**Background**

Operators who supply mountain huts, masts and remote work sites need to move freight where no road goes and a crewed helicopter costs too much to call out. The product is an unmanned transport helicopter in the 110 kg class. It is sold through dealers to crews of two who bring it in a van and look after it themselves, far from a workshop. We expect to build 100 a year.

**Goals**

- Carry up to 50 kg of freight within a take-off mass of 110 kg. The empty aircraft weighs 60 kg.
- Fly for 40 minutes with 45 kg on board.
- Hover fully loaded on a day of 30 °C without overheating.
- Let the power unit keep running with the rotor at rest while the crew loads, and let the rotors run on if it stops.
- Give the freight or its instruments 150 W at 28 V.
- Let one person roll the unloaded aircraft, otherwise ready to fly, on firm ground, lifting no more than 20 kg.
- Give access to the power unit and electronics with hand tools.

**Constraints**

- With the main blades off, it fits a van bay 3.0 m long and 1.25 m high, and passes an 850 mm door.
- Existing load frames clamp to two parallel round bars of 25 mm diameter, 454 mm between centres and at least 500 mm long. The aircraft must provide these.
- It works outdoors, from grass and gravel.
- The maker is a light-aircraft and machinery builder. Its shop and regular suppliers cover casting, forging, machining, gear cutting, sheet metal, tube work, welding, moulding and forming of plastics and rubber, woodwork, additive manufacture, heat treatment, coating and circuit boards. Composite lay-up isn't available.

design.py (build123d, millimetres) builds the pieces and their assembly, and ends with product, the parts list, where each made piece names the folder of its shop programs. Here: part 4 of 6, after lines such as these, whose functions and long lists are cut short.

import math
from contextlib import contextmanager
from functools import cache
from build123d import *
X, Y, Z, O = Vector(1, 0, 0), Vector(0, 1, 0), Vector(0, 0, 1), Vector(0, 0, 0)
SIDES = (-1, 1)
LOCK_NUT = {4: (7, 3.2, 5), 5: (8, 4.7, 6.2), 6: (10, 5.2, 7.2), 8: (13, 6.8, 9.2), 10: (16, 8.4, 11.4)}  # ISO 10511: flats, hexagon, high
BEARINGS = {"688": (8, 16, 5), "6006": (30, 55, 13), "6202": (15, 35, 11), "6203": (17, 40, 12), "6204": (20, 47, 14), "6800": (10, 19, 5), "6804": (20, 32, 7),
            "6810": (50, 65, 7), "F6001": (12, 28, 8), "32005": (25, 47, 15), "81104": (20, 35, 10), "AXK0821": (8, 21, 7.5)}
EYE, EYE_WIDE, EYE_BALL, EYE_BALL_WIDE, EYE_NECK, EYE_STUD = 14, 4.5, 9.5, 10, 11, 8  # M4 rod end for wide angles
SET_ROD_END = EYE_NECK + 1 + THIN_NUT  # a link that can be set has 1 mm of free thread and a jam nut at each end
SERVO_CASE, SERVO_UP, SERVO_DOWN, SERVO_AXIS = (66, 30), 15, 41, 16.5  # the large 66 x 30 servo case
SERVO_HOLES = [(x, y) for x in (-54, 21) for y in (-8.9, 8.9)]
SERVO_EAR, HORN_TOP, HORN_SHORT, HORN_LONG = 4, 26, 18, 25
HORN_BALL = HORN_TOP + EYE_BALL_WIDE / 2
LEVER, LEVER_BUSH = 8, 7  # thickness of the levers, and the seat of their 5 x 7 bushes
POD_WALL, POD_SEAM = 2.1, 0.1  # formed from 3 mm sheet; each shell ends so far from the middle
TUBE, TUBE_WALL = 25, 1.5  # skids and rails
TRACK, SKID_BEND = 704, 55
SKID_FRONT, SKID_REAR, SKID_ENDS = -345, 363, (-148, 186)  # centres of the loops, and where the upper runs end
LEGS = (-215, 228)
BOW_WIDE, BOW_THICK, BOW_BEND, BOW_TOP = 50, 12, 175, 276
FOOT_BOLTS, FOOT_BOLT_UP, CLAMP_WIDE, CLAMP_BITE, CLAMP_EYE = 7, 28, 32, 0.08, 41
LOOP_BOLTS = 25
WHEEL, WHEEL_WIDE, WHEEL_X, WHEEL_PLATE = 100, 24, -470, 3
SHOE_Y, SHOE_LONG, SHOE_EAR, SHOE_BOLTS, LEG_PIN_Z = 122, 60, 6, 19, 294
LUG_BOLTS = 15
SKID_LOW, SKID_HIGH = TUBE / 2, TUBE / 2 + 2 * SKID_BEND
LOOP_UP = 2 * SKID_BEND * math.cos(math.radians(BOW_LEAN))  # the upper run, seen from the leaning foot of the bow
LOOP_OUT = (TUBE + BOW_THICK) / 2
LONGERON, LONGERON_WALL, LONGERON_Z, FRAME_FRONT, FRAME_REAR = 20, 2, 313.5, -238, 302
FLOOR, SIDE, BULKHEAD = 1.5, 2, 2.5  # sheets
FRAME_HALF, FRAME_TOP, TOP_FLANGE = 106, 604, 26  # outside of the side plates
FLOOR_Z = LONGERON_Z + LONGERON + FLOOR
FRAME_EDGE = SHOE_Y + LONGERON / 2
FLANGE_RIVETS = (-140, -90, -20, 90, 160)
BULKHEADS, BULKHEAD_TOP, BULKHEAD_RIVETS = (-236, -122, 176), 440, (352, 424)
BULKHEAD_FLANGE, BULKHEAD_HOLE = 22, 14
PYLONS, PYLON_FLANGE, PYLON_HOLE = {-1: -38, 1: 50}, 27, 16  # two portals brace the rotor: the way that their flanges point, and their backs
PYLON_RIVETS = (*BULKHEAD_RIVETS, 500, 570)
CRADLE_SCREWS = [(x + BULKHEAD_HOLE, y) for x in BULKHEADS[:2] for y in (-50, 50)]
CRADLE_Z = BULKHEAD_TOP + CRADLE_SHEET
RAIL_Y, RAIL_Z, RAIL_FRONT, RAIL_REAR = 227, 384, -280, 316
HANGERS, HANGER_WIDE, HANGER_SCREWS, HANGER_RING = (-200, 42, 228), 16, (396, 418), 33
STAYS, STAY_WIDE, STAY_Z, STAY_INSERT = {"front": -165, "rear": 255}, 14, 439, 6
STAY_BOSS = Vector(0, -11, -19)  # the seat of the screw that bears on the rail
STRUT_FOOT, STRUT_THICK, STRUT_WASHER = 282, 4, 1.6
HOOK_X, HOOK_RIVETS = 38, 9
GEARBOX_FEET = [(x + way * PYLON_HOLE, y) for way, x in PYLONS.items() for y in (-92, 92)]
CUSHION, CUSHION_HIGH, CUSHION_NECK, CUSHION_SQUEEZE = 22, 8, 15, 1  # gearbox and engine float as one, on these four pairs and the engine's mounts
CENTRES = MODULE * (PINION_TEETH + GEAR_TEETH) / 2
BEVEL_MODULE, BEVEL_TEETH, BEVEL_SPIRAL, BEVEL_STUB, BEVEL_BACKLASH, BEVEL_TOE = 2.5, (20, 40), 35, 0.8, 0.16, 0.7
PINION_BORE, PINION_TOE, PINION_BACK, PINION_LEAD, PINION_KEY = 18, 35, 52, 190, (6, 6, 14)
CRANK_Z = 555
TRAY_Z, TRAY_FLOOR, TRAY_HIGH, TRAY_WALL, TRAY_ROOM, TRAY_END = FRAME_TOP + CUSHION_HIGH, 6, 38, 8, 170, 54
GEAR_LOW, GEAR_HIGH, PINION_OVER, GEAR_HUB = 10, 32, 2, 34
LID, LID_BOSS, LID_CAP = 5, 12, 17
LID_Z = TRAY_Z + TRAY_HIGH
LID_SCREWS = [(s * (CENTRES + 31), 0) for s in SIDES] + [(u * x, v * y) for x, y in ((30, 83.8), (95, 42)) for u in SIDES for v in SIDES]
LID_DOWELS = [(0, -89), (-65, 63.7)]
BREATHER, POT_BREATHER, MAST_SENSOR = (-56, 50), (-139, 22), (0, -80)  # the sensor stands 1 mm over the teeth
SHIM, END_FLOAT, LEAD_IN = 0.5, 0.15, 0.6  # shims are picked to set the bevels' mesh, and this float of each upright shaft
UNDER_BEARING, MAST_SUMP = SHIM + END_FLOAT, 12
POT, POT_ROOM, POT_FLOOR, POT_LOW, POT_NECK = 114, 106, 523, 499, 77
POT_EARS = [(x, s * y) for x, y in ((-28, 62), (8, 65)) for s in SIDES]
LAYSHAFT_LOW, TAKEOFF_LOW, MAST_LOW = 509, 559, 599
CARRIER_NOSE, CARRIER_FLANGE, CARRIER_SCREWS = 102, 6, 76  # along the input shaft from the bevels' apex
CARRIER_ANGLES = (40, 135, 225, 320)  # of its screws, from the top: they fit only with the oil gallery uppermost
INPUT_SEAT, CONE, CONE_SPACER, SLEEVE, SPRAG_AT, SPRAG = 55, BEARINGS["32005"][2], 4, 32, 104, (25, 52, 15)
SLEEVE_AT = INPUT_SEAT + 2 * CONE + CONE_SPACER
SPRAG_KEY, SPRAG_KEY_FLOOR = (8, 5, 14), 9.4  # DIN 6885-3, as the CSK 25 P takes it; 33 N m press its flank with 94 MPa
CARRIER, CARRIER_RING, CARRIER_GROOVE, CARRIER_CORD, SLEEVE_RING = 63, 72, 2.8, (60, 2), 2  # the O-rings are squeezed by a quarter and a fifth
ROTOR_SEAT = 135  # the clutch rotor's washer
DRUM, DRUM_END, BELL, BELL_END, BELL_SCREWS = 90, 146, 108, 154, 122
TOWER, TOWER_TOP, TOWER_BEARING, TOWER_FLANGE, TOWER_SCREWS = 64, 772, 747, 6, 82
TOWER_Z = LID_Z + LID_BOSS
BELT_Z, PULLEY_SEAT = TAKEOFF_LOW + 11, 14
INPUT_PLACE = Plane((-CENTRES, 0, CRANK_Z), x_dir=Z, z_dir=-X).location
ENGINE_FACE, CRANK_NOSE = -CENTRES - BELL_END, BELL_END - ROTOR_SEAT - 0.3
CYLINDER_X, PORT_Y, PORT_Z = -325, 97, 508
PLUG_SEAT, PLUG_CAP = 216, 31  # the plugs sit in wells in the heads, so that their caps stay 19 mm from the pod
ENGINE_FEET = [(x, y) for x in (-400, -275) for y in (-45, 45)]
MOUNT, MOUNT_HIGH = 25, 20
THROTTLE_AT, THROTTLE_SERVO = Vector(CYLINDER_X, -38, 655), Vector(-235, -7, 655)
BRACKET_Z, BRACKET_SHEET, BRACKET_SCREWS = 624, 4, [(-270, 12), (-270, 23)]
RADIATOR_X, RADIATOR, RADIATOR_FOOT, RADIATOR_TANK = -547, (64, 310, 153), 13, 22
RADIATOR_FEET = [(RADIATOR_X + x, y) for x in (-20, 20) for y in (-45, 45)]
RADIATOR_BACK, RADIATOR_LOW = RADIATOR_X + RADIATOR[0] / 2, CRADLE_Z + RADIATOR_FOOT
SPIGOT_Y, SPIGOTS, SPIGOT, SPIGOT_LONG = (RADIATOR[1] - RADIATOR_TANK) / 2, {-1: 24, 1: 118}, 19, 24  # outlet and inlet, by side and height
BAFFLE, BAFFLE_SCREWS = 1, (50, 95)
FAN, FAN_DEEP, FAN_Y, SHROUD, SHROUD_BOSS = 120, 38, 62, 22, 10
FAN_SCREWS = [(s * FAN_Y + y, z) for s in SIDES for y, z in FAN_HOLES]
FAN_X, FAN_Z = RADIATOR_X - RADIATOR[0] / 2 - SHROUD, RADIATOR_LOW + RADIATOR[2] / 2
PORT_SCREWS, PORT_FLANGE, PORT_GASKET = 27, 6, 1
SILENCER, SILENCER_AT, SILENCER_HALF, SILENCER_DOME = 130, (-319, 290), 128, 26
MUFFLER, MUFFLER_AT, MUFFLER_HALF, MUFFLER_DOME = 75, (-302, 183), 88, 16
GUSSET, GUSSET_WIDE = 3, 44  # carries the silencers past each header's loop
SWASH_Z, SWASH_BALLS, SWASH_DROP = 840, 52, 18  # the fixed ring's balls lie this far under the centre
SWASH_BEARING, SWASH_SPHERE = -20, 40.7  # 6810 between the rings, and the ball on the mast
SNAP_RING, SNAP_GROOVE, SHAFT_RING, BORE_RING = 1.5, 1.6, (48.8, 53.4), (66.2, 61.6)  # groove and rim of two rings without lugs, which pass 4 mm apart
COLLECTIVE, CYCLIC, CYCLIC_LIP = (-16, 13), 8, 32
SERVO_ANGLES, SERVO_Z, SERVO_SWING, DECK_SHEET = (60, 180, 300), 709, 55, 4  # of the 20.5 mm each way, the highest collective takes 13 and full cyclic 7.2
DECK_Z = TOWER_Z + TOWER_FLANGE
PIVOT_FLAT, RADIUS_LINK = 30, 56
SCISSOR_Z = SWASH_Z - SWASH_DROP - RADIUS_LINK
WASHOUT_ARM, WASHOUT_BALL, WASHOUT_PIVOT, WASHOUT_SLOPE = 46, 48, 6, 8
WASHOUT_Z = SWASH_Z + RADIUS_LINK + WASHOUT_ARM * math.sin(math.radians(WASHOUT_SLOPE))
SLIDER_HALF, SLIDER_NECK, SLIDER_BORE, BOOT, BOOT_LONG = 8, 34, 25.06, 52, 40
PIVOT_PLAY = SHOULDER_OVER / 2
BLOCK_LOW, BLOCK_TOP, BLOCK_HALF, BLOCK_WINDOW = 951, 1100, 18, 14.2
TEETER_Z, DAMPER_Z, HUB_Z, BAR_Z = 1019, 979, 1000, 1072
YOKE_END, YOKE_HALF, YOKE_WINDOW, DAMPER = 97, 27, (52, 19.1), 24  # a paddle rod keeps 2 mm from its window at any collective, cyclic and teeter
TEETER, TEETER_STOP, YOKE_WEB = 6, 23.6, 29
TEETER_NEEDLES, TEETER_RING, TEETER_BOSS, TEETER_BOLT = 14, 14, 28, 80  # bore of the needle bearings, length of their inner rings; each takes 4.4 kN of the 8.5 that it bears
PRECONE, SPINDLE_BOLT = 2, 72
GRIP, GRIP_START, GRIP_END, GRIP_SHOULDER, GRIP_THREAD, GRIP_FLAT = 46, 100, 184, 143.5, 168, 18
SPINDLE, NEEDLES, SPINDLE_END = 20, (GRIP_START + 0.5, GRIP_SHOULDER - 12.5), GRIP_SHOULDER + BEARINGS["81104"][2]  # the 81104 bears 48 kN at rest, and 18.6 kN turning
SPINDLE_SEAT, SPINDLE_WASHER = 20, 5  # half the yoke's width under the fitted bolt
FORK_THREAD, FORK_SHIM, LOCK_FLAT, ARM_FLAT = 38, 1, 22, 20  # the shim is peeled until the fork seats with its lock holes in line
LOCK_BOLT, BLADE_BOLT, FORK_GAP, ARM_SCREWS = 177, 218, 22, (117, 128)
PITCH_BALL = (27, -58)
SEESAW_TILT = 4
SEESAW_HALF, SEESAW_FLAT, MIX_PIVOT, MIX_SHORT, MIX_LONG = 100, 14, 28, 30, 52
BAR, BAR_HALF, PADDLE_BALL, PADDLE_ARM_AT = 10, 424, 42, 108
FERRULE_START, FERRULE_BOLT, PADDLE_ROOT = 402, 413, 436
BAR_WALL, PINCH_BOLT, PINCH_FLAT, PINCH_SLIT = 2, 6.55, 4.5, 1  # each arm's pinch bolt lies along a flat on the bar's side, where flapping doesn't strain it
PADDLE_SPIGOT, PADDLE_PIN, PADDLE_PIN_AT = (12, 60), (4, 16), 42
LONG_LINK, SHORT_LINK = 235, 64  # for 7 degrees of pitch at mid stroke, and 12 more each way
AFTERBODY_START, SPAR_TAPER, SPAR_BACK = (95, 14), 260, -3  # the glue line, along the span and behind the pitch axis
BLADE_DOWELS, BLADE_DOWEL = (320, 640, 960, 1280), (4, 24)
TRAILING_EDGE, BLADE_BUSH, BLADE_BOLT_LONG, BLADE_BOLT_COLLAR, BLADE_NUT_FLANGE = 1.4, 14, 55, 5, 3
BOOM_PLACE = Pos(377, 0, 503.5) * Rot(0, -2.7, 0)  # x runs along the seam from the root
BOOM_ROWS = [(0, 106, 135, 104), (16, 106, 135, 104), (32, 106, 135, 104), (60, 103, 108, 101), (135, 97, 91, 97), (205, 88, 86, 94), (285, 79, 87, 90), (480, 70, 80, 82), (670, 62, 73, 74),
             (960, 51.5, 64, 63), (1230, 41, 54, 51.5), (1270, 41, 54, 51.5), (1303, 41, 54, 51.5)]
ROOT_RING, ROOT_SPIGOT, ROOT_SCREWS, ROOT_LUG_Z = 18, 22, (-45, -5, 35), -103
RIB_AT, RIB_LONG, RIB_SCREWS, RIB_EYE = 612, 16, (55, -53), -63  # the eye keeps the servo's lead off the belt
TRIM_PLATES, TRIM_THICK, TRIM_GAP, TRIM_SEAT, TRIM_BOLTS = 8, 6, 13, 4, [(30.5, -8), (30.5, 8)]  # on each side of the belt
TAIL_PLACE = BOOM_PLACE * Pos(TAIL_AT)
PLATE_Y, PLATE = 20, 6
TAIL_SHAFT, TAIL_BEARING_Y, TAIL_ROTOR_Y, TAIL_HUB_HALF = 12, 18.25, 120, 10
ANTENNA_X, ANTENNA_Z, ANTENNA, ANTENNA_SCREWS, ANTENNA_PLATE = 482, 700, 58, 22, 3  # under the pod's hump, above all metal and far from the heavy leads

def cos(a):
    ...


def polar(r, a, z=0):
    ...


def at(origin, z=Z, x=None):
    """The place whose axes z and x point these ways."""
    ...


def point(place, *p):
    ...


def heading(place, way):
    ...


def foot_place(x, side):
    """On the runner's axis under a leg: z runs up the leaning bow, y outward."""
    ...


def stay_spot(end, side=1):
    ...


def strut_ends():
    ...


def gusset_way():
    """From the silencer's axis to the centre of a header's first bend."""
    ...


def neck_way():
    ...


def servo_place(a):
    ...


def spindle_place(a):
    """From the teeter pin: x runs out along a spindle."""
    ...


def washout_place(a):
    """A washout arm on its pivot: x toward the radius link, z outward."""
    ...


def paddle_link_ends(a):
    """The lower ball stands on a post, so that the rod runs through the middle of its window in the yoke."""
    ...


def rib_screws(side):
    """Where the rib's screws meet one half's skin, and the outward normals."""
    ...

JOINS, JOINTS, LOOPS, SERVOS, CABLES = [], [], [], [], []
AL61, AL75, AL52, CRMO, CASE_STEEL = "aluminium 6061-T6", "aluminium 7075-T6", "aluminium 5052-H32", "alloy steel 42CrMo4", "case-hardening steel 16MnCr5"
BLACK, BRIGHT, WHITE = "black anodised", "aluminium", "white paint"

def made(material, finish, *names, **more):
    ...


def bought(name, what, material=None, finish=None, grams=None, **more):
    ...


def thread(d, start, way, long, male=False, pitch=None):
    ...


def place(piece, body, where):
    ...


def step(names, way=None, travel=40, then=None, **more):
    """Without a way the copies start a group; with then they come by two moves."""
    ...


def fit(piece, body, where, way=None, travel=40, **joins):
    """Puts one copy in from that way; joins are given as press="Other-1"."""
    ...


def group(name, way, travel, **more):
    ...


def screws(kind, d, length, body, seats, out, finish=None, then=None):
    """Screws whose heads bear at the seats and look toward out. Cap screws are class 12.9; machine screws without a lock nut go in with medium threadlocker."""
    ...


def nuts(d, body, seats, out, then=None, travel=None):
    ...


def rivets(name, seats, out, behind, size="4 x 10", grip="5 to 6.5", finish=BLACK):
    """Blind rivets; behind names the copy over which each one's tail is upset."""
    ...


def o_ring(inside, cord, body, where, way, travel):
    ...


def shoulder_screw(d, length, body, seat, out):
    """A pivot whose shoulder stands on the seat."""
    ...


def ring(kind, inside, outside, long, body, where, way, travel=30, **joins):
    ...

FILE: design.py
def key(wide, high, long, body, where, shaft_copy):
    piece = bought(f"Key {wide}x{high}x{long}", f"round-ended key {wide} x {high} x {long}, C45", "steel C45", "bright steel")
    return fit(piece, body, where, heading(where, X), 8, press=shaft_copy)


def bearing(size, where, shaft_body, housing_body, way, travel=30):
    """Both rings of a bearing, in one step."""
    d, outside, wide = BEARINGS[size]
    kind = {"32005": "tapered roller bearing", "81104": "axial cylindrical roller bearing", "AXK0821": "axial needle bearing with two LS washers", "F6001": "flanged ball bearing"}.get(size, "ball bearing")
    what = f"{kind} {d} x {outside} x {wide} ({size})" if size in ("6006", "6810") or kind != "ball bearing" else f"BEARING {size}"
    rings = [place(bought(f"Bearing {size} {part} ring", what, "bearing steel 100Cr6", "ground steel"), body, where) for part, body in (("inner", shaft_body), ("outer", housing_body))]
    step(rings, way, travel)
    return rings


def needle_bearing(d, body, where, way, travel, housing):
    cup = bought(f"Needle bearing {d}", f"drawn cup needle bearing HK{d}12, {d} x {d + 6} x 12, greased", "bearing steel 100Cr6", "bright steel", 13)
    fit(cup, body, where, way, travel, press=housing)


def pressed(*pairs):
    JOINS.extend([a, b, "press"] for a, b in pairs)


def joint(name, kind, on, moves, where, axis, span=None, **more):
    JOINTS.append({"name": name, "type": kind, "on": on, "moves": moves, "at": Vector(where), "axis": axis, **({"range": span} if span else {}), **more})


def rod_end(centre, toward, bolt, link_body, ball_body, jammed=False):
    """A rod end screwed into a rod that lies toward that way; its bolt will come from the way bolt."""
    what, along = "rod end M4, male, wide angle, bore 4, 3 kN", (toward - centre).normalized()
    eye = place(bought("Rod end eye", what, "zinc steel", "zinc steel", threads=[thread(4, Z * -EYE_NECK, -Z, EYE_STUD, True)]), link_body, at(centre, -along, bolt.cross(-along).normalized()))
    ball = place(bought("Rod end ball", what, "bearing steel", "chrome"), ball_body, at(centre, (-along + bolt * bolt.dot(along)).normalized(), bolt.cross(-along).normalized()))
    if jammed:
        with group(eye, -along, EYE_STUD + 2):
            step([eye, ball])
            fit(bought("Thin nut", "ISO4035 M4"), link_body, at(centre + along * SET_ROD_END, -along), along, EYE_STUD + 2)
    else:
        step([eye, ball], -along, EYE_STUD + 2)


def ball_bolt(centre, bolt, body, length=16):
    screws("Cap", 4, length, body, [centre + bolt * (EYE_BALL_WIDE / 2)], bolt)


def link(name, rod, a, b, way, travel=25, bolted=2, jammed=False):
    """A rod with two rod ends, from a to b: each is (body, centre, the way its bolt comes from, the bolt's length)."""
    with group(name, way, travel):
        fit(rod, name, at(a[1], b[1] - a[1]))
        rod_end(a[1], b[1], a[2], name, a[0], jammed)
        rod_end(b[1], a[1], b[2], name, b[0], jammed)
    for body, centre, bolt, length in (a, b)[:bolted]:
        ball_bolt(centre, bolt, body, length)
    joint(name, "ball", a[0], name, a[1], (b[1] - a[1]).normalized())
    LOOPS.append({"between": [name, b[0]], "at": b[1], "axis": b[2], "type": "ball"})


def cable(d, finish, *spots):
    spots = [Vector(p) for p in spots]
    CABLES.append({"d": d, "finish": finish, "through": [["frame", p, (b - a).normalized()] for p, a, b in zip(spots, spots[:1] + spots, spots[1:] + spots[-1:])]})


def servo(name, where, swing, horn_turn=0, screw=8):
    """A servo on its four screws; gives the place of its horn."""
    what, out, horn = "digital brushless servo 66 x 30, sealed, metal gears, position sensor, 7.4 V, 8 N m, 0.12 s per 60 deg", heading(where, Z), where * Rot(0, 0, horn_turn)
    parts = [place(bought("Servo", what, "aluminium", BLACK, 190), "frame", where),
             place(bought("Servo horn", what, "aluminium", BRIGHT, 10, threads=[thread(4, (0, -r, HORN_TOP), -Z, 5) for r in (HORN_SHORT, HORN_LONG)]), name + " horn", horn)]
    step(parts, out, SERVO_DOWN + 4)
    screws("Cap", 4, screw, "frame", [point(where, x, y, SERVO_EAR) for x, y in SERVO_HOLES], out)
    joint(name, "hinge", "frame", name + " horn", where.position, out, [-swing, swing])
    SERVOS.append({"joint": name, "by": parts, "rated": 4, "peak": 8, "speed": 500})
    return horn


made(AL61, WHITE, "Bow")
made(AL61, BRIGHT, "Skid", "Foot clamp", "Loop clamp", "Longeron", "Rail")
made(AL52, BRIGHT, "Wheel plate")
made(AL61, BLACK, "Leg shoe", "Leg lug", "Rail hanger", "Boom strut", "Load hook")
made(AL52, BLACK, "Floor", "Left side", "Right side", "Bulkhead", "Pylon frame", "Cradle")
made("PA12", "#e6e2c8 plastic", "Front left stay", "Front right stay", "Rear left stay", "Rear right stay")


def plug_tube(tube, mouth, way):
    fit(bought("Tube plug", "finned end plug for round tube 25 x 1.5", "polyethylene", "black plastic", flexible=True), "frame", at(mouth, way), way, 20, press=tube)


def build_side(side):
    """A side plate with its payload rail; the left one brings the portals down over the electrics."""
    out = Y * side
    with group(f"side {side:+}", out if side > 0 else Z, 60):
        fit(("Left side", "Right side")[side > 0], "frame", Pos(0, 0, FLOOR_Z))
        with group(f"rail {side:+}", out, 30):
            rail = fit("Rail", "frame", Pos(0, side * RAIL_Y, RAIL_Z))
            for x in sorted([*HANGERS, *STAYS.values()]):
                where = Pos(x, side * RAIL_Y, RAIL_Z)
                if x in HANGERS:
                    fit("Rail hanger", "frame", where * Rot(0, 0, 90 - 90 * side), X, RAIL_REAR - x + 20)
                    screws("Set", 5, 4, "frame", [point(where, 0, 0, -TUBE / 2 - 4)], -Z)
                else:
                    end = "front" if x < 0 else "rear"
                    spot, normal = stay_spot(end, side)
                    with group(f"{end} stay {side:+}", X, RAIL_REAR - x + 20):
                        stay = fit(f"{end.title()} {'left' if side < 0 else 'right'} stay", "frame", where)
                        fit(bought("Stay insert", f"INSERT M4x{STAY_INSERT}"), "frame", at(spot - normal * POD_WALL, normal), normal, 10, press=stay)
                    down = Vector(0, side * STAY_BOSS.Y, STAY_BOSS.Z).normalized()
                    screws("Tapping", 3.5, 9.5, "frame", [where.position + down * (TUBE / 2 + 9.5)], down, "black")
            for x, way in ((RAIL_FRONT, -X), (RAIL_REAR, X)):
                plug_tube(rail, (x, side * RAIL_Y, RAIL_Z), way)
        screws("Cap", 5, 10, "frame", [(x, side * (FRAME_HALF - SIDE), z) for x in HANGERS for z in HANGER_SCREWS], -out)
        if side < 0:
            for way, x in PYLONS.items():
                fit("Pylon frame", "frame", at((x, 0, FLOOR_Z), Z, X * way), Y, 40)
            pylon_rivets(side)


def pylon_rivets(side):
    for k, (way, x) in enumerate(PYLONS.items()):
        rivets("Bulkhead rivet", [(x + way * PYLON_HOLE, side * FRAME_HALF, z) for z in PYLON_RIVETS], Y * side, [f"Pylon frame-{k + 1}"] * len(PYLON_RIVETS), "4 x 8", "3 to 5")


def build_frame():
    for side in SIDES:
        out, y = Y * side, side * SHOE_Y
        tube = fit("Longeron", "frame", Pos(0, y, LONGERON_Z), -Z)
        build_side(side)
        rivets("Flange rivet", [(x, y, FLOOR_Z + SIDE) for x in FLANGE_RIVETS], Z, [tube] * len(FLANGE_RIVETS), finish=BRIGHT)
        for x in LEGS:
            fit("Leg lug", "frame", Pos(x, y, LEG_PIN_Z) * Rot(0, 0, 90 - 90 * side), -Z)
            screws("Cap", 6, 30, "frame", [(x + s * LUG_BOLTS, y, FLOOR_Z + SIDE) for s in SIDES], Z, "black", then=X * math.copysign(140, x))
        for x in BULKHEADS * (side < 0):
            fit("Bulkhead", "frame", Pos(x, 0, FLOOR_Z), Y, 240)
        rivets("Bulkhead rivet", [(x + BULKHEAD_HOLE, side * FRAME_HALF, z) for x in BULKHEADS for z in BULKHEAD_RIVETS], out, [f"Bulkhead-{k + 1}" for k in range(len(BULKHEADS)) for _ in BULKHEAD_RIVETS], "4 x 8", "3 to 5")
        fit("Load hook", "frame", at((HOOK_X, side * FRAME_EDGE + STRUT_THICK * (side > 0), LONGERON_Z + LONGERON / 2), -Y, X), out, 10)
        rivets("Hook rivet", [(HOOK_X + s * HOOK_RIVETS, side * (FRAME_EDGE + STRUT_THICK), LONGERON_Z + LONGERON / 2) for s in SIDES], out, [tube, tube])
    pylon_rivets(1)
    fit("Cradle", "frame", Pos(0, 0, BULKHEAD_TOP), Z, 30)
    screws("Button", 5, 12, "frame", [(x, y, CRADLE_Z) for x, y in CRADLE_SCREWS], Z, "black")
    nuts(5, "frame", [(x, y, BULKHEAD_TOP - BULKHEAD) for x, y in CRADLE_SCREWS], -Z, X * -220, 40)


def build_landing_gear():
    wheel = "skate wheel 100 x 24 with two ball bearings and spacer"
    with group("landing gear", -Z, 40):
        for x in LEGS:
            with group(f"bow {x}", Z, 30):
                fit("Bow", "frame", Pos(x, 0, 0))
                for side in SIDES:
                    fit("Leg shoe", "frame", Pos(x, side * SHOE_Y, LEG_PIN_Z), Z, 20)
                    screws("Cap", 8, 20, "frame", [(x, side * SHOE_Y + s * SHOE_BOLTS, BOW_TOP - BOW_THICK) for s in SIDES], -Z)
        for side in SIDES:
            hub, body = Vector(WHEEL_X, side * TRACK / 2, SKID_LOW + SKID_BEND), ("left wheel", "right wheel")[side > 0]
            with group(f"skid {side:+}", heading(foot_place(0, side), Y), 40):
                skid = fit("Skid", "frame", Pos(0, side * TRACK / 2, SKID_LOW))
                for s in SIDES:  # TIG welded along the loop
                    fit("Wheel plate", "frame", at(hub + Y * (s * TUBE / 2 + WHEEL_PLATE * (s > 0)), -Y, X), Y * s, 10, weld=skid)
                for x, way in zip(SKID_ENDS, (X, -X)):
                    plug_tube(skid, (x, side * TRACK / 2, SKID_HIGH), way)
                step([place(bought("Wheel tyre", wheel, "polyurethane", "black rubber", 110), body, at(hub, Y)), place(bought("Wheel hub", wheel, "nylon", "light grey plastic", 45), body, at(hub, Y)),
                      place(bought("Wheel sleeve", wheel, "aluminium", BRIGHT, 8), "frame", at(hub, Y))], -X, 80)
                screws("Cap", 8, 40, "frame", [hub - Y * side * (TUBE / 2 + WHEEL_PLATE)], Y * -side)
                nuts(8, "frame", [hub + Y * side * (TUBE / 2 + WHEEL_PLATE)], Y * side)
            joint(body, "hinge", "frame", body, hub, Y)
            for x in LEGS:
                foot = foot_place(x, side)
                out = heading(foot, Y)
                for a in (0, 180):
                    fit("Foot clamp", "frame", foot * Rot(0, 0, a), out * cos(a), 20, clamp=skid)
                screws("Cap", 5, 25, "frame", [point(foot, s * FOOT_BOLTS, BOW_THICK / 2 + 3, FOOT_BOLT_UP) for s in SIDES], out, "black")
                nuts(5, "frame", [point(foot, s * FOOT_BOLTS, -BOW_THICK / 2 - 3, FOOT_BOLT_UP) for s in SIDES], -out)
                fit("Loop clamp", "frame", foot * Pos(0, LOOP_OUT, LOOP_UP), out, 40, clamp=skid)
                screws("Cap", 5, 16, "frame", [point(foot, 0, BOW_THICK / 2 + 4, LOOP_UP + s * LOOP_BOLTS) for s in SIDES], out, "black")
    for x, way in zip(LEGS, (-X, X)):
        for side in SIDES:
            shoulder_screw(8, SHOE_LONG, "frame", Vector(x, side * SHOE_Y, LEG_PIN_Z) - way * (SHOE_LONG / 2), way)
            nuts(6, "frame", [Vector(x, side * SHOE_Y, LEG_PIN_Z) - way * (SHOE_LONG / 2)], -way)


made(AL61, BRIGHT, "Gear tray", "Gear lid", "Bevel pot", "Input carrier", "Clutch housing", "Mast tower")
made(CASE_STEEL, "bright steel", "Input shaft", "Layshaft", "Takeoff shaft", "Main gear")
made(CRMO, "nickel", "Mast", "Clutch drum", "Seal sleeve")
made(CRMO, "bright steel", "Cone spacer")
made(AL52, BLACK, "Throttle bracket", "Baffle")
made("mild steel S235", "matt black paint", "Header", "Exhaust gusset", "Port flange", "Silencer drum", "Muffler drum", "Silencer neck")
made("steel DC01", "matt black paint", "Silencer end", "Muffler end")
made("stainless steel 303", "stainless steel", "Throttle rod")
PULLEY_THREAD = lambda hole: [thread(5, (0, hole / 2, 14), Y, 7)]


def oil_seal(inside, outside, where, way, housing):
    return fit(bought(f"Oil seal {inside}x{outside}", f"rotary shaft seal {inside} x {outside} x 7, type A, fkm", "rubber FKM", "black rubber"), "frame", where, way, 280 if inside == 30 else 50, press=housing)


def build_gearbox():
    apex, lay, takeoff, mast = Pos(-CENTRES, 0, CRANK_Z), Pos(-CENTRES, 0, LAYSHAFT_LOW) * Rot(0, 0, 180), Pos(CENTRES, 0, TAKEOFF_LOW), Pos(0, 0, MAST_LOW)
    along, pinion = lambda z: INPUT_PLACE * Pos(0, 0, z), Rot(0, 0, 180 / BEVEL_TEETH[0])
    drain = bought("Drain plug", "magnetic drain plug M8 with sealing ring", "steel", "zinc steel", threads=[thread(8, O, -Z, 7, True)])
    breather = bought("Breather", "gearbox breather M6", "brass", "brass", threads=[thread(6, O, -Z, 5, True)])
    bevels = "ground spiral bevel {} of a matched 2:1 pair, module 2.5, {} teeth, 35 deg {} hand, face 17, case-hardened 60 HRC, bore {} H7 with keyway"
    cushion = bought("Mount cushion", f"half of a centre-bolted rubber mount {CUSHION} x {CUSHION_HIGH + CUSHION_SQUEEZE}, 900 N/mm a pair", "rubber NBR", "black rubber")
    with group("gearbox", Z, 200):  # pot, tray, lid and tower meet metal to metal, on anaerobic flange sealant that isn't drawn
        tray, floor = fit("Gear tray", "frame", Pos(0, 0, TRAY_Z)), TRAY_Z + TRAY_FLOOR
        fit(drain, "frame", at((0, 0, MAST_LOW - MAST_SUMP), -Z), -Z, 12)
        oil_seal(32, 47, Pos(-CENTRES, 0, floor - 7), Z, tray)
        ring("Shim", 45, 55, SHIM, "frame", Pos(0, 0, MAST_LOW - UNDER_BEARING), Z, 60)
        ring("Shim", 25, 35, SHIM, "frame", Pos(CENTRES, 0, floor - 11 - UNDER_BEARING), Z, 50)
        with group("mast", Z, 70):
            mast_copy = fit("Mast", "mast", mast)
            key(8, 7, 32, "mast", Pos(11, 0, TRAY_Z + GEAR_HUB - 17), mast_copy)
            fit("Main gear", "mast", Pos(0, 0, TRAY_Z), -Z, 55, press=mast_copy)
            foot, head = bearing("6006", mast, "mast", "frame", -Z), bearing("6006", Pos(0, 0, TOWER_BEARING), "mast", "frame", Z, 300)
        with group("layshaft", Z, 150):
            layshaft = fit("Layshaft", "layshaft", lay)
            top = bearing("6203", Pos(-CENTRES, 0, LID_Z + 1), "layshaft", "frame", Z)
        ring("Shim", 25, 35, SHIM, "layshaft", apex * Pos(0, 0, 48), -Z, 100)
        key(8, 7, 20, "layshaft", lay * Pos(8.5, 0, CRANK_Z + 36 - LAYSHAFT_LOW), layshaft)
        fit(bought("Bevel wheel", bevels.format("wheel", BEVEL_TEETH[1], "right", 25), CASE_STEEL, "ground steel"), "layshaft", apex * Rot(0, 0, 180), -Z, 100, press=layshaft)
        low = bearing("6204", lay, "layshaft", "frame", -Z)
        with group("pot", -Z, 110):
            fit("Bevel pot", "frame", apex)
            fit(drain, "frame", at((-CENTRES, 0, POT_LOW), -Z), -Z, 12)
            ring("Shim", 37, 47, SHIM, "frame", Pos(-CENTRES, 0, LAYSHAFT_LOW - UNDER_BEARING), Z, 110)
        screws("Cap", 6, 16, "frame", [(x - CENTRES, y, floor) for x, y in POT_EARS], Z)
        with group("input", -X, 60, lead=-PINION_LEAD, at=INPUT_PLACE.position):  # the pinion's spiral teeth wind into mesh
            carrier = fit("Input carrier", "frame", INPUT_PLACE)
            o_ring(*CARRIER_CORD, "frame", along(CARRIER_RING), X, 25)
            rear = bearing("32005", along(INPUT_SEAT), "input", "frame", X)
            ring("Shim", 25, 35, SHIM, "input", along(INPUT_SEAT - SHIM), X, 10)
            with group("pinion shaft", X, 70):
                input_shaft = fit("Input shaft", "input", INPUT_PLACE * pinion)
                key(*PINION_KEY, "input", INPUT_PLACE * pinion * Pos(PINION_BORE / 2 - 3.5, 0, (PINION_TOE + PINION_BACK) / 2), input_shaft)
                fit(bought("Bevel pinion", bevels.format("pinion", BEVEL_TEETH[0], "left", PINION_BORE), CASE_STEEL, "ground steel"), "input", INPUT_PLACE * pinion, X, 25, press=input_shaft)
                ring("Washer", 6.4, 22, 2, "input", along(PINION_TOE - 2), X, 10)
                screws("Cap", 6, 16, "input", [point(INPUT_PLACE, 0, 0, PINION_TOE - 2)], X)
            fit("Cone spacer", "input", along(INPUT_SEAT + CONE), -X, 55)
            front = bearing("32005", along(SLEEVE_AT) * Rot(180, 0, 0), "input", "frame", -X, 50)
            o_ring(25, 1.5, "input", along(SLEEVE_AT + SLEEVE_RING / 2), -X, 35)
            fit("Seal sleeve", "input", along(SLEEVE_AT), -X, 35)
            oil_seal(SLEEVE, 47, along(CARRIER_NOSE) * Rot(180, 0, 0), -X, carrier)
            where = INPUT_PLACE * pinion * Pos(SPRAG_KEY_FLOOR, 0, SPRAG_AT + SPRAG_KEY[2] / 2 + 0.2)
            fit(bought("Key 8x5x14", "square-ended key 8 x 5 x 14, DIN 6885-3, C45", "steel C45", "bright steel"), "input", where, heading(where, X), 8, press=input_shaft)
        pressed((rear[0], input_shaft), (front[0], input_shaft), (rear[1], carrier), (front[1], carrier))
        fit("Clutch housing", "frame", INPUT_PLACE, -X, 50)
        screws("Cap", 6, 20, "frame", [point(INPUT_PLACE, polar(CARRIER_SCREWS / 2, a, POT_NECK + CARRIER_FLANGE + 5)) for a in CARRIER_ANGLES], -X)
        with group("drum", -X, 60):
            drum = fit("Clutch drum", "input", INPUT_PLACE)
            fit(bought("Freewheel", "sprag freewheel CSK 25 P, 25 x 52 x 15, 85 N m, 170 peak", "bearing steel 100Cr6", "ground steel", 140), "input", along(SPRAG_AT) * pinion, X, 20, press=drum)
        ring("Washer", 8.4, 30, 2, "input", along(SPRAG_AT + SPRAG[2]), -X, 40)
        screws("Button", 8, 16, "input", [point(INPUT_PLACE, 0, 0, SPRAG_AT + SPRAG[2] + 2)], -X)
        with group("takeoff", Z, 100):
            takeoff_shaft = fit("Takeoff shaft", "takeoff", takeoff)
            under, over = bearing("6202", Pos(CENTRES, 0, floor - 11), "takeoff", "frame", -Z, 65), bearing("6202", Pos(CENTRES, 0, LID_Z + 1), "takeoff", "frame", Z)
        pressed((low[0], layshaft), (top[0], layshaft), (foot[0], mast_copy), (head[0], mast_copy), (under[0], takeoff_shaft), (over[0], takeoff_shaft))
        for x, y in LID_DOWELS:
            fit(bought("Dowel 4x12", "ISO2338 4x12"), "frame", Pos(x, y, LID_Z - 8), Z, 12, press=tray)
        fit("Gear lid", "frame", Pos(0, 0, LID_Z), Z, 400)
        screws("Cap", 4, 12, "frame", [(x, y, LID_Z + LID) for x, y in LID_SCREWS], Z)
        for spot in ((*BREATHER, LID_Z + LID), (*POT_BREATHER, floor)):
            fit(breather, "frame", Pos(*spot), Z, 10)
        fit(bought("Mast sensor", "Hall gear-tooth sensor M6, 5 V", "stainless steel", "stainless steel", 12, threads=[thread(6, O, -Z, 10, True)]), "frame", Pos(*MAST_SENSOR, LID_Z + LID), Z, 12)
        tower = fit("Mast tower", "frame", Pos(0, 0, TOWER_Z), Z, 390)
        oil_seal(30, 42, Pos(0, 0, TOWER_TOP) * Rot(180, 0, 0), Z, tower)
        oil_seal(15, 26, Pos(CENTRES, 0, TRAY_Z - 17), -Z, tray)
        key(5, 5, 18, "takeoff", takeoff * Pos(4, 0, 11), takeoff_shaft)
        fit(bought("Takeoff pulley", "timing pulley HTD 5M, 48 teeth, 15 mm belt, bore 14, keyway", "aluminium 6061", BRIGHT, 190, threads=PULLEY_THREAD(PULLEY_SEAT)), "takeoff", Pos(CENTRES, 0, BELT_Z), -Z, 35, press=takeoff_shaft)
        ring("Washer", 5.3, 22, 2, "takeoff", takeoff * Pos(0, 0, -2), -Z, 10)
        screws("Cap", 5, 12, "takeoff", [point(takeoff, 0, 0, -2)], -Z)
        screws("Set", 5, 6, "takeoff", [(CENTRES, 13, BELT_Z + 14)], Y)
        for x, y in GEARBOX_FEET:
            for z, way in ((TRAY_Z, -Z), (floor, Z)):
                fit(cushion, "frame", at((x, y, z), way), way, 6)
    for x, y in GEARBOX_FEET:  # each bolt clamps its sleeve to the frame, and touches the gearbox only through rubber
        ring("Spacer", 6.4, 10, 2 * CUSHION_HIGH + TRAY_FLOOR, "frame", Pos(x, y, FRAME_TOP), Z, 25)
        ring("Washer", 6.4, CUSHION, 2, "frame", Pos(x, y, floor + CUSHION_HIGH), Z, 10)
    screws("Cap", 6, 40, "frame", [(x, y, floor + CUSHION_HIGH + 2) for x, y in GEARBOX_FEET], Z)
    for way, feet in zip(PYLONS, (GEARBOX_FEET[:2], GEARBOX_FEET[2:])):
        nuts(6, "frame", [(x, y, FRAME_TOP - SIDE - BULKHEAD) for x, y in feet], -Z, X * way * 320)
    joint("main rotor", "hinge", "frame", "mast", (0, 0, TOWER_BEARING), -Z)
    joint("layshaft", "hinge", "frame", "layshaft", apex.position, Z)
    joint("takeoff", "hinge", "frame", "takeoff", (CENTRES, 0, TRAY_Z), Z)
    joint("input", "hinge", "frame", "input", point(INPUT_PLACE, 0, 0, POT_NECK), X)


def build_engine():
    what = "opposed twin two-stroke petrol motor 300 cc, 22 kW at 6400 rpm, liquid cooled, with solenoid starter, regulated 28 V 500 W generator, water pump, thermostat, pump carburettor with fuel cut-off valve, and Hall and coolant sensors"
    rear, top = Pos(ENGINE_FACE, 0, CRANK_Z), Pos(CYLINDER_X, 0, CRANK_Z + 74)
    taps = [thread(6, (u - ENGINE_FACE, v, CRADLE_Z + MOUNT_HIGH - CRANK_Z), Z, 11) for u, v in ENGINE_FEET] + [thread(5, (u - ENGINE_FACE, v, BRACKET_Z - CRANK_Z), -Z, 10) for u, v in BRACKET_SCREWS]
    taps += [thread(6, (0, p.X, p.Y), -X, 12) for p in (polar(BELL_SCREWS / 2, a) for a in range(45, 405, 90))]
    taps += [thread(6, (CYLINDER_X - ENGINE_FACE + u * PORT_SCREWS, s * PORT_Y, PORT_Z - CRANK_Z), Z, 14) for u in SIDES for s in SIDES]
    part = lambda name, finish, grams, where, body="frame", **more: place(bought(name, what, "aluminium", finish, grams, **more), body, where)
    with group("engine", -X, 40):
        step([part("Engine", "cast aluminium", 9300, rear, threads=taps), crank := part("Crankshaft", "bright steel", 600, rear, "crank", threads=[thread(8, X * CRANK_NOSE, -X, 18)]), part("Generator", "dark grey paint", 1000, rear * Pos(-165, 0, 0)),
              part("Water pump", "cast aluminium", 250, rear * Pos(-210, 0, 0)), part("Starter", "black paint", 950, rear * Pos(-70, 57, 69.7)), part("Carburettor", BRIGHT, 300, top), part("Air filter", "black plastic", 190, top * Pos(0, 0, 61)),
              part("Throttle lever", "zinc steel", 20, Pos(THROTTLE_AT), "throttle", threads=[thread(4, (0, 5, HORN_LONG), Y, 6)]),
              *(part("Spark plug", "black rubber", 60, at((CYLINDER_X, s * PLUG_SEAT, CRANK_Z), Y * s, Z)) for s in SIDES)])
        key(6, 6, 14, "crank", at((ENGINE_FACE + 10.5, 0, CRANK_Z + 8), X, Z), crank)
        fit(bought("Clutch rotor", "centrifugal clutch rotor 90 mm, three sprung shoes, taper bore, engages at 3000 rpm, slips at 45 N m", "steel", "blackened steel", 620), "crank", INPUT_PLACE, X, 35)
        ring("Washer", 8.4, 30, 2, "crank", INPUT_PLACE * Pos(0, 0, ROTOR_SEAT - 2), X, 15)
        screws("Button", 8, 16, "crank", [point(INPUT_PLACE, 0, 0, ROTOR_SEAT - 2)], X)
        mount = bought("Engine mount", "silicone buffer mount 25 x 20 M6, stud and tapped hole", "silicone rubber", "black rubber", 28, threads=[thread(6, O, Z, 8), thread(6, Z * MOUNT_HIGH, Z, 10, True)])
        step([place(mount, "frame", Pos(x, y, CRADLE_Z)) for x, y in ENGINE_FEET], -Z, 14)
        fit("Throttle bracket", "frame", Pos(THROTTLE_SERVO), X, 70)
        screws("Cap", 5, 12, "frame", [(x, y, BRACKET_Z + BRACKET_SHEET) for x, y in BRACKET_SCREWS], Z)
        horn = servo("throttle servo", at(THROTTLE_SERVO, -Y, -X), 35)
        link("throttle link", "Throttle rod", ("throttle servo horn", point(horn, 0, -HORN_LONG, HORN_BALL), -Y, 14), ("throttle", THROTTLE_AT + Z * HORN_LONG, -Y, 16), -Y)
    for s in SIDES:
        screws("Cap", 6, 16, "frame", [point(INPUT_PLACE, polar(BELL_SCREWS / 2, s * a, BELL_END - 6)) for a in (45, 135)], X, then=Y * s * 220)
    screws("Cap", 6, 8, "frame", [(x, y, BULKHEAD_TOP) for x, y in ENGINE_FEET], -Z)
    joint("crank", "hinge", "frame", "crank", rear.position, X)
    joint("throttle", "hinge", "frame", "throttle", THROTTLE_AT, Y)
    taps = [thread(6, (x - RADIATOR_X, y, -RADIATOR_FOOT), Z, 10) for x, y in RADIATOR_FEET] + [thread(4, (RADIATOR[0] / 2, s * SPIGOT_Y, z), -X, 7) for s in SIDES for z in BAFFLE_SCREWS]
    taps += [thread(4, (FAN_X - RADIATOR_X, y, RADIATOR[2] / 2 + z), X, SHROUD_BOSS) for y, z in FAN_SCREWS]
    radiator = bought("Radiator", "aluminium cross-flow radiator 310 x 153 x 64 with pressure cap and shroud", "aluminium", "dark grey paint", 2200, threads=taps)
    fan = bought("Radiator fan", "sealed axial fan 120 x 38, 28 V 96 W, 105 litres a second at 370 Pa", "PBT", "black plastic", 460)
    with group("radiator", Z, 40):
        fit(radiator, "frame", Pos(RADIATOR_X, 0, RADIATOR_LOW))
        for s in SIDES:
            fit(fan, "frame", at((FAN_X, s * FAN_Y, FAN_Z), Z, -X), -X, 20)
        screws("Cap", 4, 45, "frame", [(FAN_X - FAN_DEEP, y, FAN_Z + z) for y, z in FAN_SCREWS], -X, "black")
        fit("Baffle", "frame", Pos(RADIATOR_BACK, 0, 0), X, 30)
        screws("Button", 4, 6, "frame", [(RADIATOR_BACK + BAFFLE, s * SPIGOT_Y, RADIATOR_LOW + z) for s in SIDES for z in BAFFLE_SCREWS], X, "black")
    screws("Cap", 6, 10, "frame", [(x, y, BULKHEAD_TOP) for x, y in RADIATOR_FEET], -Z)
    big, small = Pos(SILENCER_AT[0], 0, SILENCER_AT[1]), Pos(MUFFLER_AT[0], 0, MUFFLER_AT[1])
    gasket = bought("Port gasket", "exhaust gasket, 32 bore, graphite on steel", "steel", "blackened steel", 6)
    with group("exhaust", -Z, 250):  # TIG welded, then painted with heat-proof silicone paint
        drum = fit("Silencer drum", "frame", big)
        neck = fit("Silencer neck", "frame", big * at(O, neck_way()), neck_way().normalized(), 30, weld=drum)
        lower = fit("Muffler drum", "frame", small, neck_way().normalized(), 30, weld=neck)
        for s in SIDES:
            header = fit("Header", "frame", Pos(CYLINDER_X, s * PORT_Y, PORT_Z), -X, 30, weld=drum)
            fit("Exhaust gusset", "frame", big * at(Y * (s * PORT_Y - GUSSET / 2), Y, gusset_way()), Y * s, 60, weld=[header, drum])
            fit("Port flange", "frame", Pos(CYLINDER_X, s * PORT_Y, PORT_Z - PORT_GASKET - PORT_FLANGE), Z, 12, weld=header)
            fit(gasket, "frame", Pos(CYLINDER_X, s * PORT_Y, PORT_Z - PORT_GASKET), Z, 12)
            fit("Silencer end", "frame", big * at(Y * s * (SILENCER_HALF + SILENCER_DOME), Y * -s), Y * s, 20, weld=drum)
            fit("Muffler end", "frame", small * at(Y * s * (MUFFLER_HALF + MUFFLER_DOME), Y * -s), Y * s, 20, weld=lower)
    for s in SIDES:
        screws("Cap", 6, 16, "frame", [(CYLINDER_X + u * PORT_SCREWS, s * PORT_Y, PORT_Z - PORT_GASKET - PORT_FLANGE) for u in SIDES], -Z, then=Y * s * 280)


made(AL75, BLACK, "Centre block", "Yoke", "Pitch arm", "Seesaw", "Paddle arm", "Paddle ferrule", "Turning ring", "Fixed ring", "Washout slider")
made(AL75, BLACK, "Grip", threads=[thread(FORK_THREAD, X * GRIP_THREAD, X, GRIP_END - GRIP_THREAD, pitch=1.5)])
made(AL75, BLACK, "Blade fork", threads=[thread(FORK_THREAD, X * (GRIP_THREAD + 1), X, GRIP_END - GRIP_THREAD - 3.5, True, 1.5)])
made(AL75, BRIGHT, "Mixing lever", "Washout arm", "Scissor arm", "Radius link")
made(AL52, BLACK, "Servo deck")
made(CASE_STEEL, "bright steel", "Spindle")
made(CRMO, "bright steel", "Blade bush")
made(CRMO, "nickel", "Stabiliser bar")
made("stainless steel 303", "stainless steel", "Paddle rod", "Push rod", "Mixer rod", "Pitch rod")
made(AL75, WHITE, "Main blade")
made("cedar", WHITE, "Blade afterbody", "Paddle afterbody")
made("phenolic laminate", WHITE, "Paddle")
made("rubber NR", "black rubber", "Damper")


def solved(miss, low=-25, high=25):
    """The angle at which a link's length fits."""
    for _ in range(40):
        middle = (low + high) / 2
        low, high = (middle, high) if miss(low) * miss(middle) > 0 else (low, middle)
    return low


def pivoted(piece, body, where, on, bushes=(0,), pin=5):
    """A lever with its bushes, on a shoulder screw at its origin."""
    out = heading(where, Z)
    with group(body, out, 15):
        arm = fit(piece, body, where)
        for x in bushes:
            ring("Bush", pin, pin + 2, LEVER, body, where * Pos(x, 0, 0), out, 12, press=arm)
    shoulder_screw(pin, LEVER, on, point(where, 0, 0, -PIVOT_PLAY), out)
    joint(body, "hinge", on, body, where.position, out)


def radius_link(body, arm, hinge, ring_body, ball, out, side):
    """Hangs a radius link from an arm's hinge (on the plane of the ball) to a ring of the swashplate."""
    up = (hinge - ball).normalized()
    with group(body, out, 30):
        fit("Radius link", body, at(hinge, up, -side.cross(up)))
        rod_end(ball, hinge, out, body, ring_body)
    shoulder_screw(5, LEVER, body, hinge + side * PIVOT_FLAT, side)
    ball_bolt(ball, out, ring_body)
    joint(body, "hinge", arm, body, hinge + side * PIVOT_FLAT, side)
    LOOPS.append({"between": [body, ring_body], "at": ball, "axis": out, "type": "ball"})

def build_swashplate():
    centre, what = Pos(0, 0, SWASH_Z), "spherical plain bearing GEH 25 C, 25 x 47 x 28"  # its plain bore slides on the greased mast, under the boot
    with group("servo deck", Z, 380):
        fit("Servo deck", "frame", Pos(0, 0, DECK_Z))
        horns = [servo(f"swash servo {k + 1}", servo_place(a), SERVO_SWING) for k, a in enumerate(SERVO_ANGLES)]
    screws("Cap", 5, 20, "frame", [polar(TOWER_SCREWS / 2, a, DECK_Z + DECK_SHEET) for a in range(30, 390, 60)], Z)
    with group("swashplate", Z, 230):
        lower = fit("Fixed ring", "fixed ring", centre)
        rings = bearing("6810", centre * Pos(0, 0, SWASH_BEARING), "turning ring", "fixed ring", -Z, 15)
        fit(bought("Bore circlip", "bore snap ring without lugs, BR 65, 1.5 thick", "spring steel", "blackened steel", flexible=True), "fixed ring", centre * Pos(0, 0, SWASH_BEARING - SNAP_RING), -Z, 10)
        upper = fit("Turning ring", "turning ring", centre, Z, 20)
        fit(bought("Shaft circlip", "shaft snap ring without lugs, WR 50, 1.5 thick", "spring steel", "blackened steel", flexible=True), "turning ring", centre * Pos(0, 0, SWASH_BEARING - SNAP_RING), -Z, 10)
        step([place(bought("Swash ball", what, "bearing steel", "chrome"), "swash ball", centre), race := place(bought("Swash socket", what, "bearing steel", "blackened steel"), "turning ring", centre)], Z, 25)
    pressed((rings[0], upper), (rings[1], lower), (race, upper))
    joint("collective", "slide", "mast", "swash ball", centre.position, Z, list(COLLECTIVE))
    joint("cyclic", "ball", "swash ball", "turning ring", centre.position, Z, [-CYCLIC, CYCLIC])
    joint("swash bearing", "hinge", "turning ring", "fixed ring", point(centre, 0, 0, SWASH_BEARING), Z)
    pivoted("Scissor arm", "scissor arm", at((0, PIVOT_FLAT + PIVOT_PLAY, SCISSOR_Z), Y, X), "frame", (0, SWASH_BALLS))
    radius_link("scissor link", "scissor arm", Vector(SWASH_BALLS, 0, SCISSOR_Z), "fixed ring", Vector(SWASH_BALLS, 0, SWASH_Z - SWASH_DROP), X, Y)
    for k, (a, horn) in enumerate(zip(SERVO_ANGLES, horns)):
        link(f"push rod {k + 1}", "Push rod", (f"swash servo {k + 1} horn", point(horn, 0, -HORN_LONG, HORN_BALL), heading(horn, Z), 14), ("fixed ring", polar(SWASH_BALLS, a, SWASH_Z - SWASH_DROP), polar(1, a), 16), polar(1, a - 45))
    key(6, 6, 45, "mast", Pos(9, 0, WASHOUT_Z), "Mast-1")
    boot = bought("Mast boot", "rubber bellows 34 x 52 x 40", "rubber NBR", "black rubber", flexible=True)
    with group("washout", Z, 200):
        slider = fit("Washout slider", "washout", Pos(0, 0, WASHOUT_Z))
        for way in (-Z, Z):
            cuff = at(Z * WASHOUT_Z + way * SLIDER_HALF, way)
            with group(f"boot {way.Z:+.0f}", way, 12):
                sleeve = fit(boot, "washout", cuff, press=slider)
                fit(bought("Boot clip", "stepless hose clamp 38 mm", "stainless steel", "blackened steel"), "washout", cuff, -way, 8, clamp=sleeve)
    joint("washout", "slide", "mast", "washout", Z * WASHOUT_Z, Z, [COLLECTIVE[0] / 2 - 1, COLLECTIVE[1] / 2 + 1])
    for k, a in enumerate((0, 180)):
        arm, out = f"washout arm {k + 1}", polar(1, a)
        pivoted("Washout arm", arm, washout_place(a), "washout", (0, WASHOUT_ARM))
        hinge = point(washout_place(a), WASHOUT_ARM, 0, 0)
        radius_link(f"radius link {k + 1}", arm, Vector(hinge.X, 0, hinge.Z), "turning ring", polar(SWASH_BALLS, a, SWASH_Z), out, out.cross(Z))


def build_head():
    teeter, seesaw = Pos(0, 0, TEETER_Z), Pos(0, 0, BAR_Z) * Rot(SEESAW_TILT, 0, 0)
    mixers, grips = [], []
    for a in (0, 180):
        mixer = lambda tilt: seesaw * Rot(0, 0, a) * at((SEESAW_FLAT + PIVOT_PLAY, -MIX_PIVOT, 0), X, -Y) * Rot(0, 0, tilt)
        grip = lambda pitch: teeter * spindle_place(a) * Rot(-pitch, 0, 0)
        mixers.append(mixer(solved(lambda t: (point(mixer(t), MIX_LONG, 0, LEVER + 5) - polar(SWASH_BALLS, a - 90, SWASH_Z)).length - LONG_LINK)))
        grips.append(grip(solved(lambda p: (point(mixers[-1], MIX_SHORT, 0, LEVER + 5) - point(grip(p), *PITCH_BALL, 0)).length - SHORT_LINK)))
    with group("head", Z, 100):
        block = fit("Centre block", "mast", teeter)
        with group("yoke", -Z, 100):
            yoke = fit("Yoke", "yoke", teeter)
            for s in SIDES:
                needle_bearing(TEETER_NEEDLES, "yoke", teeter * at(Y * s * YOKE_WINDOW[1], Y * s), Y * s, 16, yoke)
            for k, (a, grip) in enumerate(zip((0, 180), grips)):
                body, arm, out = f"grip {k + 1}", teeter * spindle_place(a), heading(grip, X)
                along = lambda r: grip * at(X * r, X)
                fit("Spindle", "yoke", arm, out, 50)
                shoulder_screw(8, 2 * SPINDLE_SEAT, "yoke", point(arm, SPINDLE_BOLT, -SPINDLE_SEAT, 0), heading(arm, Y))
                nuts(6, "yoke", [point(arm, SPINDLE_BOLT, -SPINDLE_SEAT, 0)], heading(arm, -Y))
                ring("Shim", SPINDLE, 28, 1.9, "yoke", along(YOKE_END), out, 60)
                ring("Thrust washer", 20.1, 30, 1, "yoke", along(GRIP_START - 1.1), out, 60)
                with group(body, out, 60):  # filled with grease
                    barrel = fit("Grip", body, grip)
                    for start, way in zip(NEEDLES, (-out, out)):
                        needle_bearing(SPINDLE, body, along(start), way, 60, barrel)
                bearing("81104", along(GRIP_SHOULDER), "yoke", body, out, 55)
                ring("Washer", 10.5, 30, SPINDLE_WASHER, "yoke", along(SPINDLE_END), out, 45)
                screws("Cap", 10, 20, "yoke", [point(grip, SPINDLE_END + SPINDLE_WASHER, 0, 0)], out)
                ring("Peel shim", FORK_THREAD + 0.2, GRIP - 1, FORK_SHIM, body, along(GRIP_END), out, 10)
                fit("Blade fork", body, grip, out, 20)
                screws("Cap", 5, 55, body, [point(grip, LOCK_BOLT, 0, LOCK_FLAT)], heading(grip, Z))
                nuts(5, body, [point(grip, LOCK_BOLT, 0, -LOCK_FLAT)], heading(grip, -Z))
                fit("Pitch arm", body, grip, heading(grip, -Y), 20)
                screws("Cap", 5, 16, body, [point(grip, x, -ARM_FLAT - 9, 0) for x in ARM_SCREWS], heading(grip, -Y), "black")
                joint(f"blade pitch {k + 1}", "hinge", "yoke", body, point(grip, GRIP_SHOULDER, 0, 0), -out)
        for s in SIDES:
            cheek = teeter * at(Y * s * BLOCK_HALF, Y * s)
            ring("Thrust washer", 14.1, 24, 1, "mast", cheek, Z, 30)
            ring("Inner ring", 10, TEETER_NEEDLES, TEETER_RING, "mast", cheek, Y * s, 18)
        beam = fit("Seesaw", "seesaw", seesaw, heading(seesaw, Y), 130)
        for s in SIDES:
            ring("Bush", 6, 8, 10, "mast", at((s * BLOCK_WINDOW, 0, BAR_Z), X * s), X * s, 15, press=block)
            shoulder_screw(6, 12, "seesaw", Vector(s * SEESAW_FLAT, 0, BAR_Z), X * s)
    bolt = bought("Teeter bolt", f"fitted socket screw M10 x {TEETER_BOLT}, 12.9, ground shank", "alloy steel 12.9", "blackened steel", threads=[thread(10, Z * -TEETER_BOLT, Z, 18, True)])
    fit(bolt, "mast", at((0, BLOCK_HALF + TEETER_RING, TEETER_Z), Y), Y, TEETER_BOLT + 2)
    nuts(10, "mast", [(0, -BLOCK_HALF - TEETER_RING, TEETER_Z)], -Y)
    fit(bought("Dowel 8x55", "ISO2338 8x55"), "mast", at((0, -27.5, DAMPER_Z), Y), Y, 60, press=[block, "Mast-1"])
    for s in SIDES:
        fit("Damper", "yoke", at((0, s * YOKE_WINDOW[1], DAMPER_Z), Y * s), Y * s, 12, glue=yoke)
    joint("teeter", "hinge", "mast", "yoke", teeter.position, Y, [-TEETER, TEETER], holds_by=["Damper-1", "Dowel 8x55-1"])
    joint("seesaw", "hinge", "mast", "seesaw", seesaw.position, X, [-15 - SEESAW_TILT, 15 - SEESAW_TILT], holds_by="load")
    joint("paddle pitch", "hinge", "seesaw", "stabiliser", seesaw.position, heading(seesaw, Y))
    ring("Spacer", 10.2, 12, 2 * (SEESAW_HALF - 5), "stabiliser", seesaw * at(Y * (5 - SEESAW_HALF), Y), heading(seesaw, Y), 2 * SEESAW_HALF)
    ends = [bearing("6800", seesaw * at(Y * s * (SEESAW_HALF - 5), Y * s), "stabiliser", "seesaw", heading(seesaw, Y * s), 10) for s in SIDES]
    bar = fit("Stabiliser bar", "stabiliser", seesaw, heading(seesaw, Y), 540)  # a sliding fit; the paddle arms locate it against the inner rings and their spacer
    pressed(*((e[1], beam) for e in ends))
    for k, (a, mixer, grip) in enumerate(zip((0, 180), mixers, grips)):
        half, n = seesaw * Rot(0, 0, a), k + 1
        out, up, paddle = heading(half, -Y), heading(half, Z), half * at(Y * -PADDLE_ROOT, Z, -Y)
        ring("Shim", 10, 13, 1, "stabiliser", half * at(Y * -SEESAW_HALF, -Y), out, 335)
        low, high = paddle_link_ends(a)
        inward = -heading(washout_place(a), Z)
        fit("Ball post", f"washout arm {n}", at(point(washout_place(a), -WASHOUT_BALL, 0, 0), inward), inward, 12)
        link(f"paddle link {n}", "Paddle rod", (f"washout arm {n}", low, inward, 30), ("stabiliser", high, -out, 16), (high - low).normalized(), 170, 1)
        fit("Paddle arm", "stabiliser", half, out, 430, clamp=bar)
        ball_bolt(high, -out, "stabiliser")
        with group(f"paddle {n}", out, 30):
            ferrule = fit("Paddle ferrule", "stabiliser", paddle)
            nose = fit("Paddle", "stabiliser", paddle, out, PADDLE_SPIGOT[1] + 5, glue=ferrule)  # bonded with epoxy; the pin sets it level, and holds it alone
            fit(bought("Dowel 4x16", "ISO2338 4x16"), "stabiliser", paddle * Pos(PADDLE_PIN_AT, 0, -PADDLE_PIN[1] / 2), up, 20, glue=[nose, ferrule])
            fit("Paddle afterbody", "stabiliser", paddle, heading(paddle, Y), 30, glue=nose)
        bolts = ((PINCH_BOLT, -PADDLE_ARM_AT), (0, -FERRULE_BOLT))
        screws("Cap", 4, 25, "stabiliser", [point(half, *spot, 8) for spot in bolts], up, "black")
        nuts(4, "stabiliser", [point(half, *spot, -8) for spot in bolts], -up, out * 640)
        pivoted("Mixing lever", f"mixing lever {n}", mixer, "seesaw")
        face = heading(mixer, Z)
        link(f"pitch link {n}", "Pitch rod", (f"mixing lever {n}", point(mixer, MIX_SHORT, 0, LEVER + 5), face, 16), (f"grip {n}", point(grip, *PITCH_BALL, 0), heading(grip, -X), 16), polar(1, a - 90), 45, jammed=True)
        link(f"mixer link {n}", "Mixer rod", ("turning ring", polar(SWASH_BALLS, a - 90, SWASH_Z), polar(1, a - 90), 16), (f"mixing lever {n}", point(mixer, MIX_LONG, 0, LEVER + 5), face, 16), polar(1, a - 90))
    return grips


def build_blades(grips):
    bolt = bought("Blade bolt", f"socket screw with collar, M10 x {BLADE_BOLT_LONG}, 12.9", "alloy steel 12.9", "blackened steel", threads=[thread(10, Z * -BLADE_BOLT_LONG, Z, 20, True)])
    nut = bought("Blade nut", "flanged nylon-insert nut M10, class 10", "steel", "zinc steel", threads=[thread(10, O, Z, BLADE_NUT_FLANGE + LOCK_NUT[10][2])])
    for k, grip in enumerate(grips):
        body, root, up = f"grip {k + 1}", grip * Pos(BLADE_BOLT, 0, 0), heading(grip, Z)
        with group(f"blade {k + 1}", heading(grip, X), 50):  # bonded with elastic epoxy, and matched as a pair for weight
            spar = fit("Main blade", body, root)
            fit("Blade bush", body, root, up, 25, glue=spar)
            for x in BLADE_DOWELS:
                fit(bought("Dowel 4x24", "ISO2338 4x24"), body, root * at((x, SPAR_BACK - BLADE_DOWEL[1] / 2, 0), Y), heading(grip, Y), 15, glue=spar)
            fit("Blade afterbody", body, root, heading(grip, Y), 60, glue=spar)
        fit(bolt, body, root * Pos(0, 0, GRIP_FLAT), up, BLADE_BOLT_LONG + 2)
        fit(nut, body, at(point(root, 0, 0, -GRIP_FLAT), -up), -up, 30)


made(AL52, WHITE, "Boom top", "Boom bottom")
made("PA12", "black plastic", "Boom rib", "Antenna post")
made(AL61, BLACK, "Root ring", "Tail collar", "Servo shelf", "Tail standoff")
made(AL75, BLACK, "Tail plate", "Tail grip", "Tail cheek", "Pitch slider", "Pitch ring", "Tail lever")
made(AL61, BRIGHT, "Idler", "Ball post")
made(CRMO, "nickel", "Tail shaft")
made(CRMO, "blackened steel", "Tail hub", "Tail sleeve")
made("mild steel S235", "zinc steel", "Trim plate")
made("stainless steel 303", "stainless steel", "Tail rod")
made("phenolic laminate", WHITE, "Tail blade")


def build_boom():
    aft, up, end, stack = heading(BOOM_PLACE, X), heading(BOOM_PLACE, Z), BOOM_PLACE * Pos(BOOM_ROWS[-1][0], 0, 0), TRIM_PLATES * TRIM_THICK
    with group("boom", aft, 60):
        bottom = fit("Boom bottom", "frame", BOOM_PLACE)
        top = fit("Boom top", "frame", BOOM_PLACE, up, 30, weld=bottom)  # TIG welded in a jig, by stitches from side to side, then painted
        fit("Boom rib", "frame", BOOM_PLACE, -aft, RIB_AT + RIB_LONG, glue=[top, bottom])
        fit("Root ring", "frame", BOOM_PLACE, -aft, ROOT_SPIGOT + 5, glue=[top, bottom])
        for spot, out in rib_screws(1) + rib_screws(-1):
            screws("Tapping", 3.5, 13, "frame", [point(BOOM_PLACE, spot)], heading(BOOM_PLACE, out), "black")
        with group("collar", aft, stack + 20):
            collar = fit("Tail collar", "frame", end)
            for s in SIDES:
                for k in range(TRIM_PLATES):
                    fit("Trim plate", "frame", end * at(X * -TRIM_THICK * (k + (s > 0)), X * s, Y * s), -aft, stack)
                screws("Cap", 5, 60, "frame", [point(end, TRIM_SEAT, s * y, z) for y, z in TRIM_BOLTS], aft, "black")
                nuts(5, "frame", [point(end, -stack, s * y, z) for y, z in TRIM_BOLTS], -aft)
        JOINS.extend([collar, half, "glue"] for half in (top, bottom))
    for s in SIDES:
        screws("Button", 5, 12, "frame", [point(BOOM_PLACE, -ROOT_RING / 2, s * FRAME_HALF, z) for z in ROOT_SCREWS], Y * s, "black")
        low, high = (p + Y * s * FRAME_EDGE for p in strut_ends())
        fit("Boom strut", "frame", at(low, Y * s, high - low), Y * s, 10)
        screws("Cap", 6, 16, "frame", [high + Y * s * STRUT_THICK], Y * s)
        ring("Spacer", 6.4, 12, LONGERON - 2 * LONGERON_WALL, "frame", at(low - Y * s * LONGERON_WALL, Y * -s), X, 30)  # inside the longeron
        ring("Washer", 6.4, 18, STRUT_WASHER, "frame", at(low + Y * s * STRUT_THICK, Y * s), Y * s, 10)
        screws("Cap", 6, 35, "frame", [low + Y * s * (STRUT_THICK + STRUT_WASHER)], Y * s, "black")
        nuts(6, "frame", [low - Y * s * LONGERON], Y * -s)


def build_antenna():
    where = Pos(ANTENNA_X, 0, ANTENNA_Z)
    antenna = bought("Satellite antenna", "GNSS receiver with antenna and compass, 58 mm, 5 V 0.5 W", "plastic", "white plastic", 70, threads=[thread(4, Y * s * ANTENNA_SCREWS, Z, 7) for s in SIDES])
    with group("antenna", Z, 30):
        fit("Antenna post", "frame", where, glue="Boom top-1")
        fit(antenna, "frame", where, Z, 10)
        screws("Button", 4, 8, "frame", [point(where, 0, s * ANTENNA_SCREWS, -ANTENNA_PLATE) for s in SIDES], -Z, "black")


def tail_plate(side):
    """A lattice plate with its flanged bearing; gives the inner ring."""
    plate = fit("Tail plate", "frame", TAIL_PLACE * at(Y * (side * PLATE_Y + PLATE * (side > 0)), -Y, X))
    inner, outer = bearing("F6001", TAIL_PLACE * at(Y * side * TAIL_BEARING_Y, Y * side), "tail rotor", "frame", Y * -side, 12)
    pressed((outer, plate))
    return inner
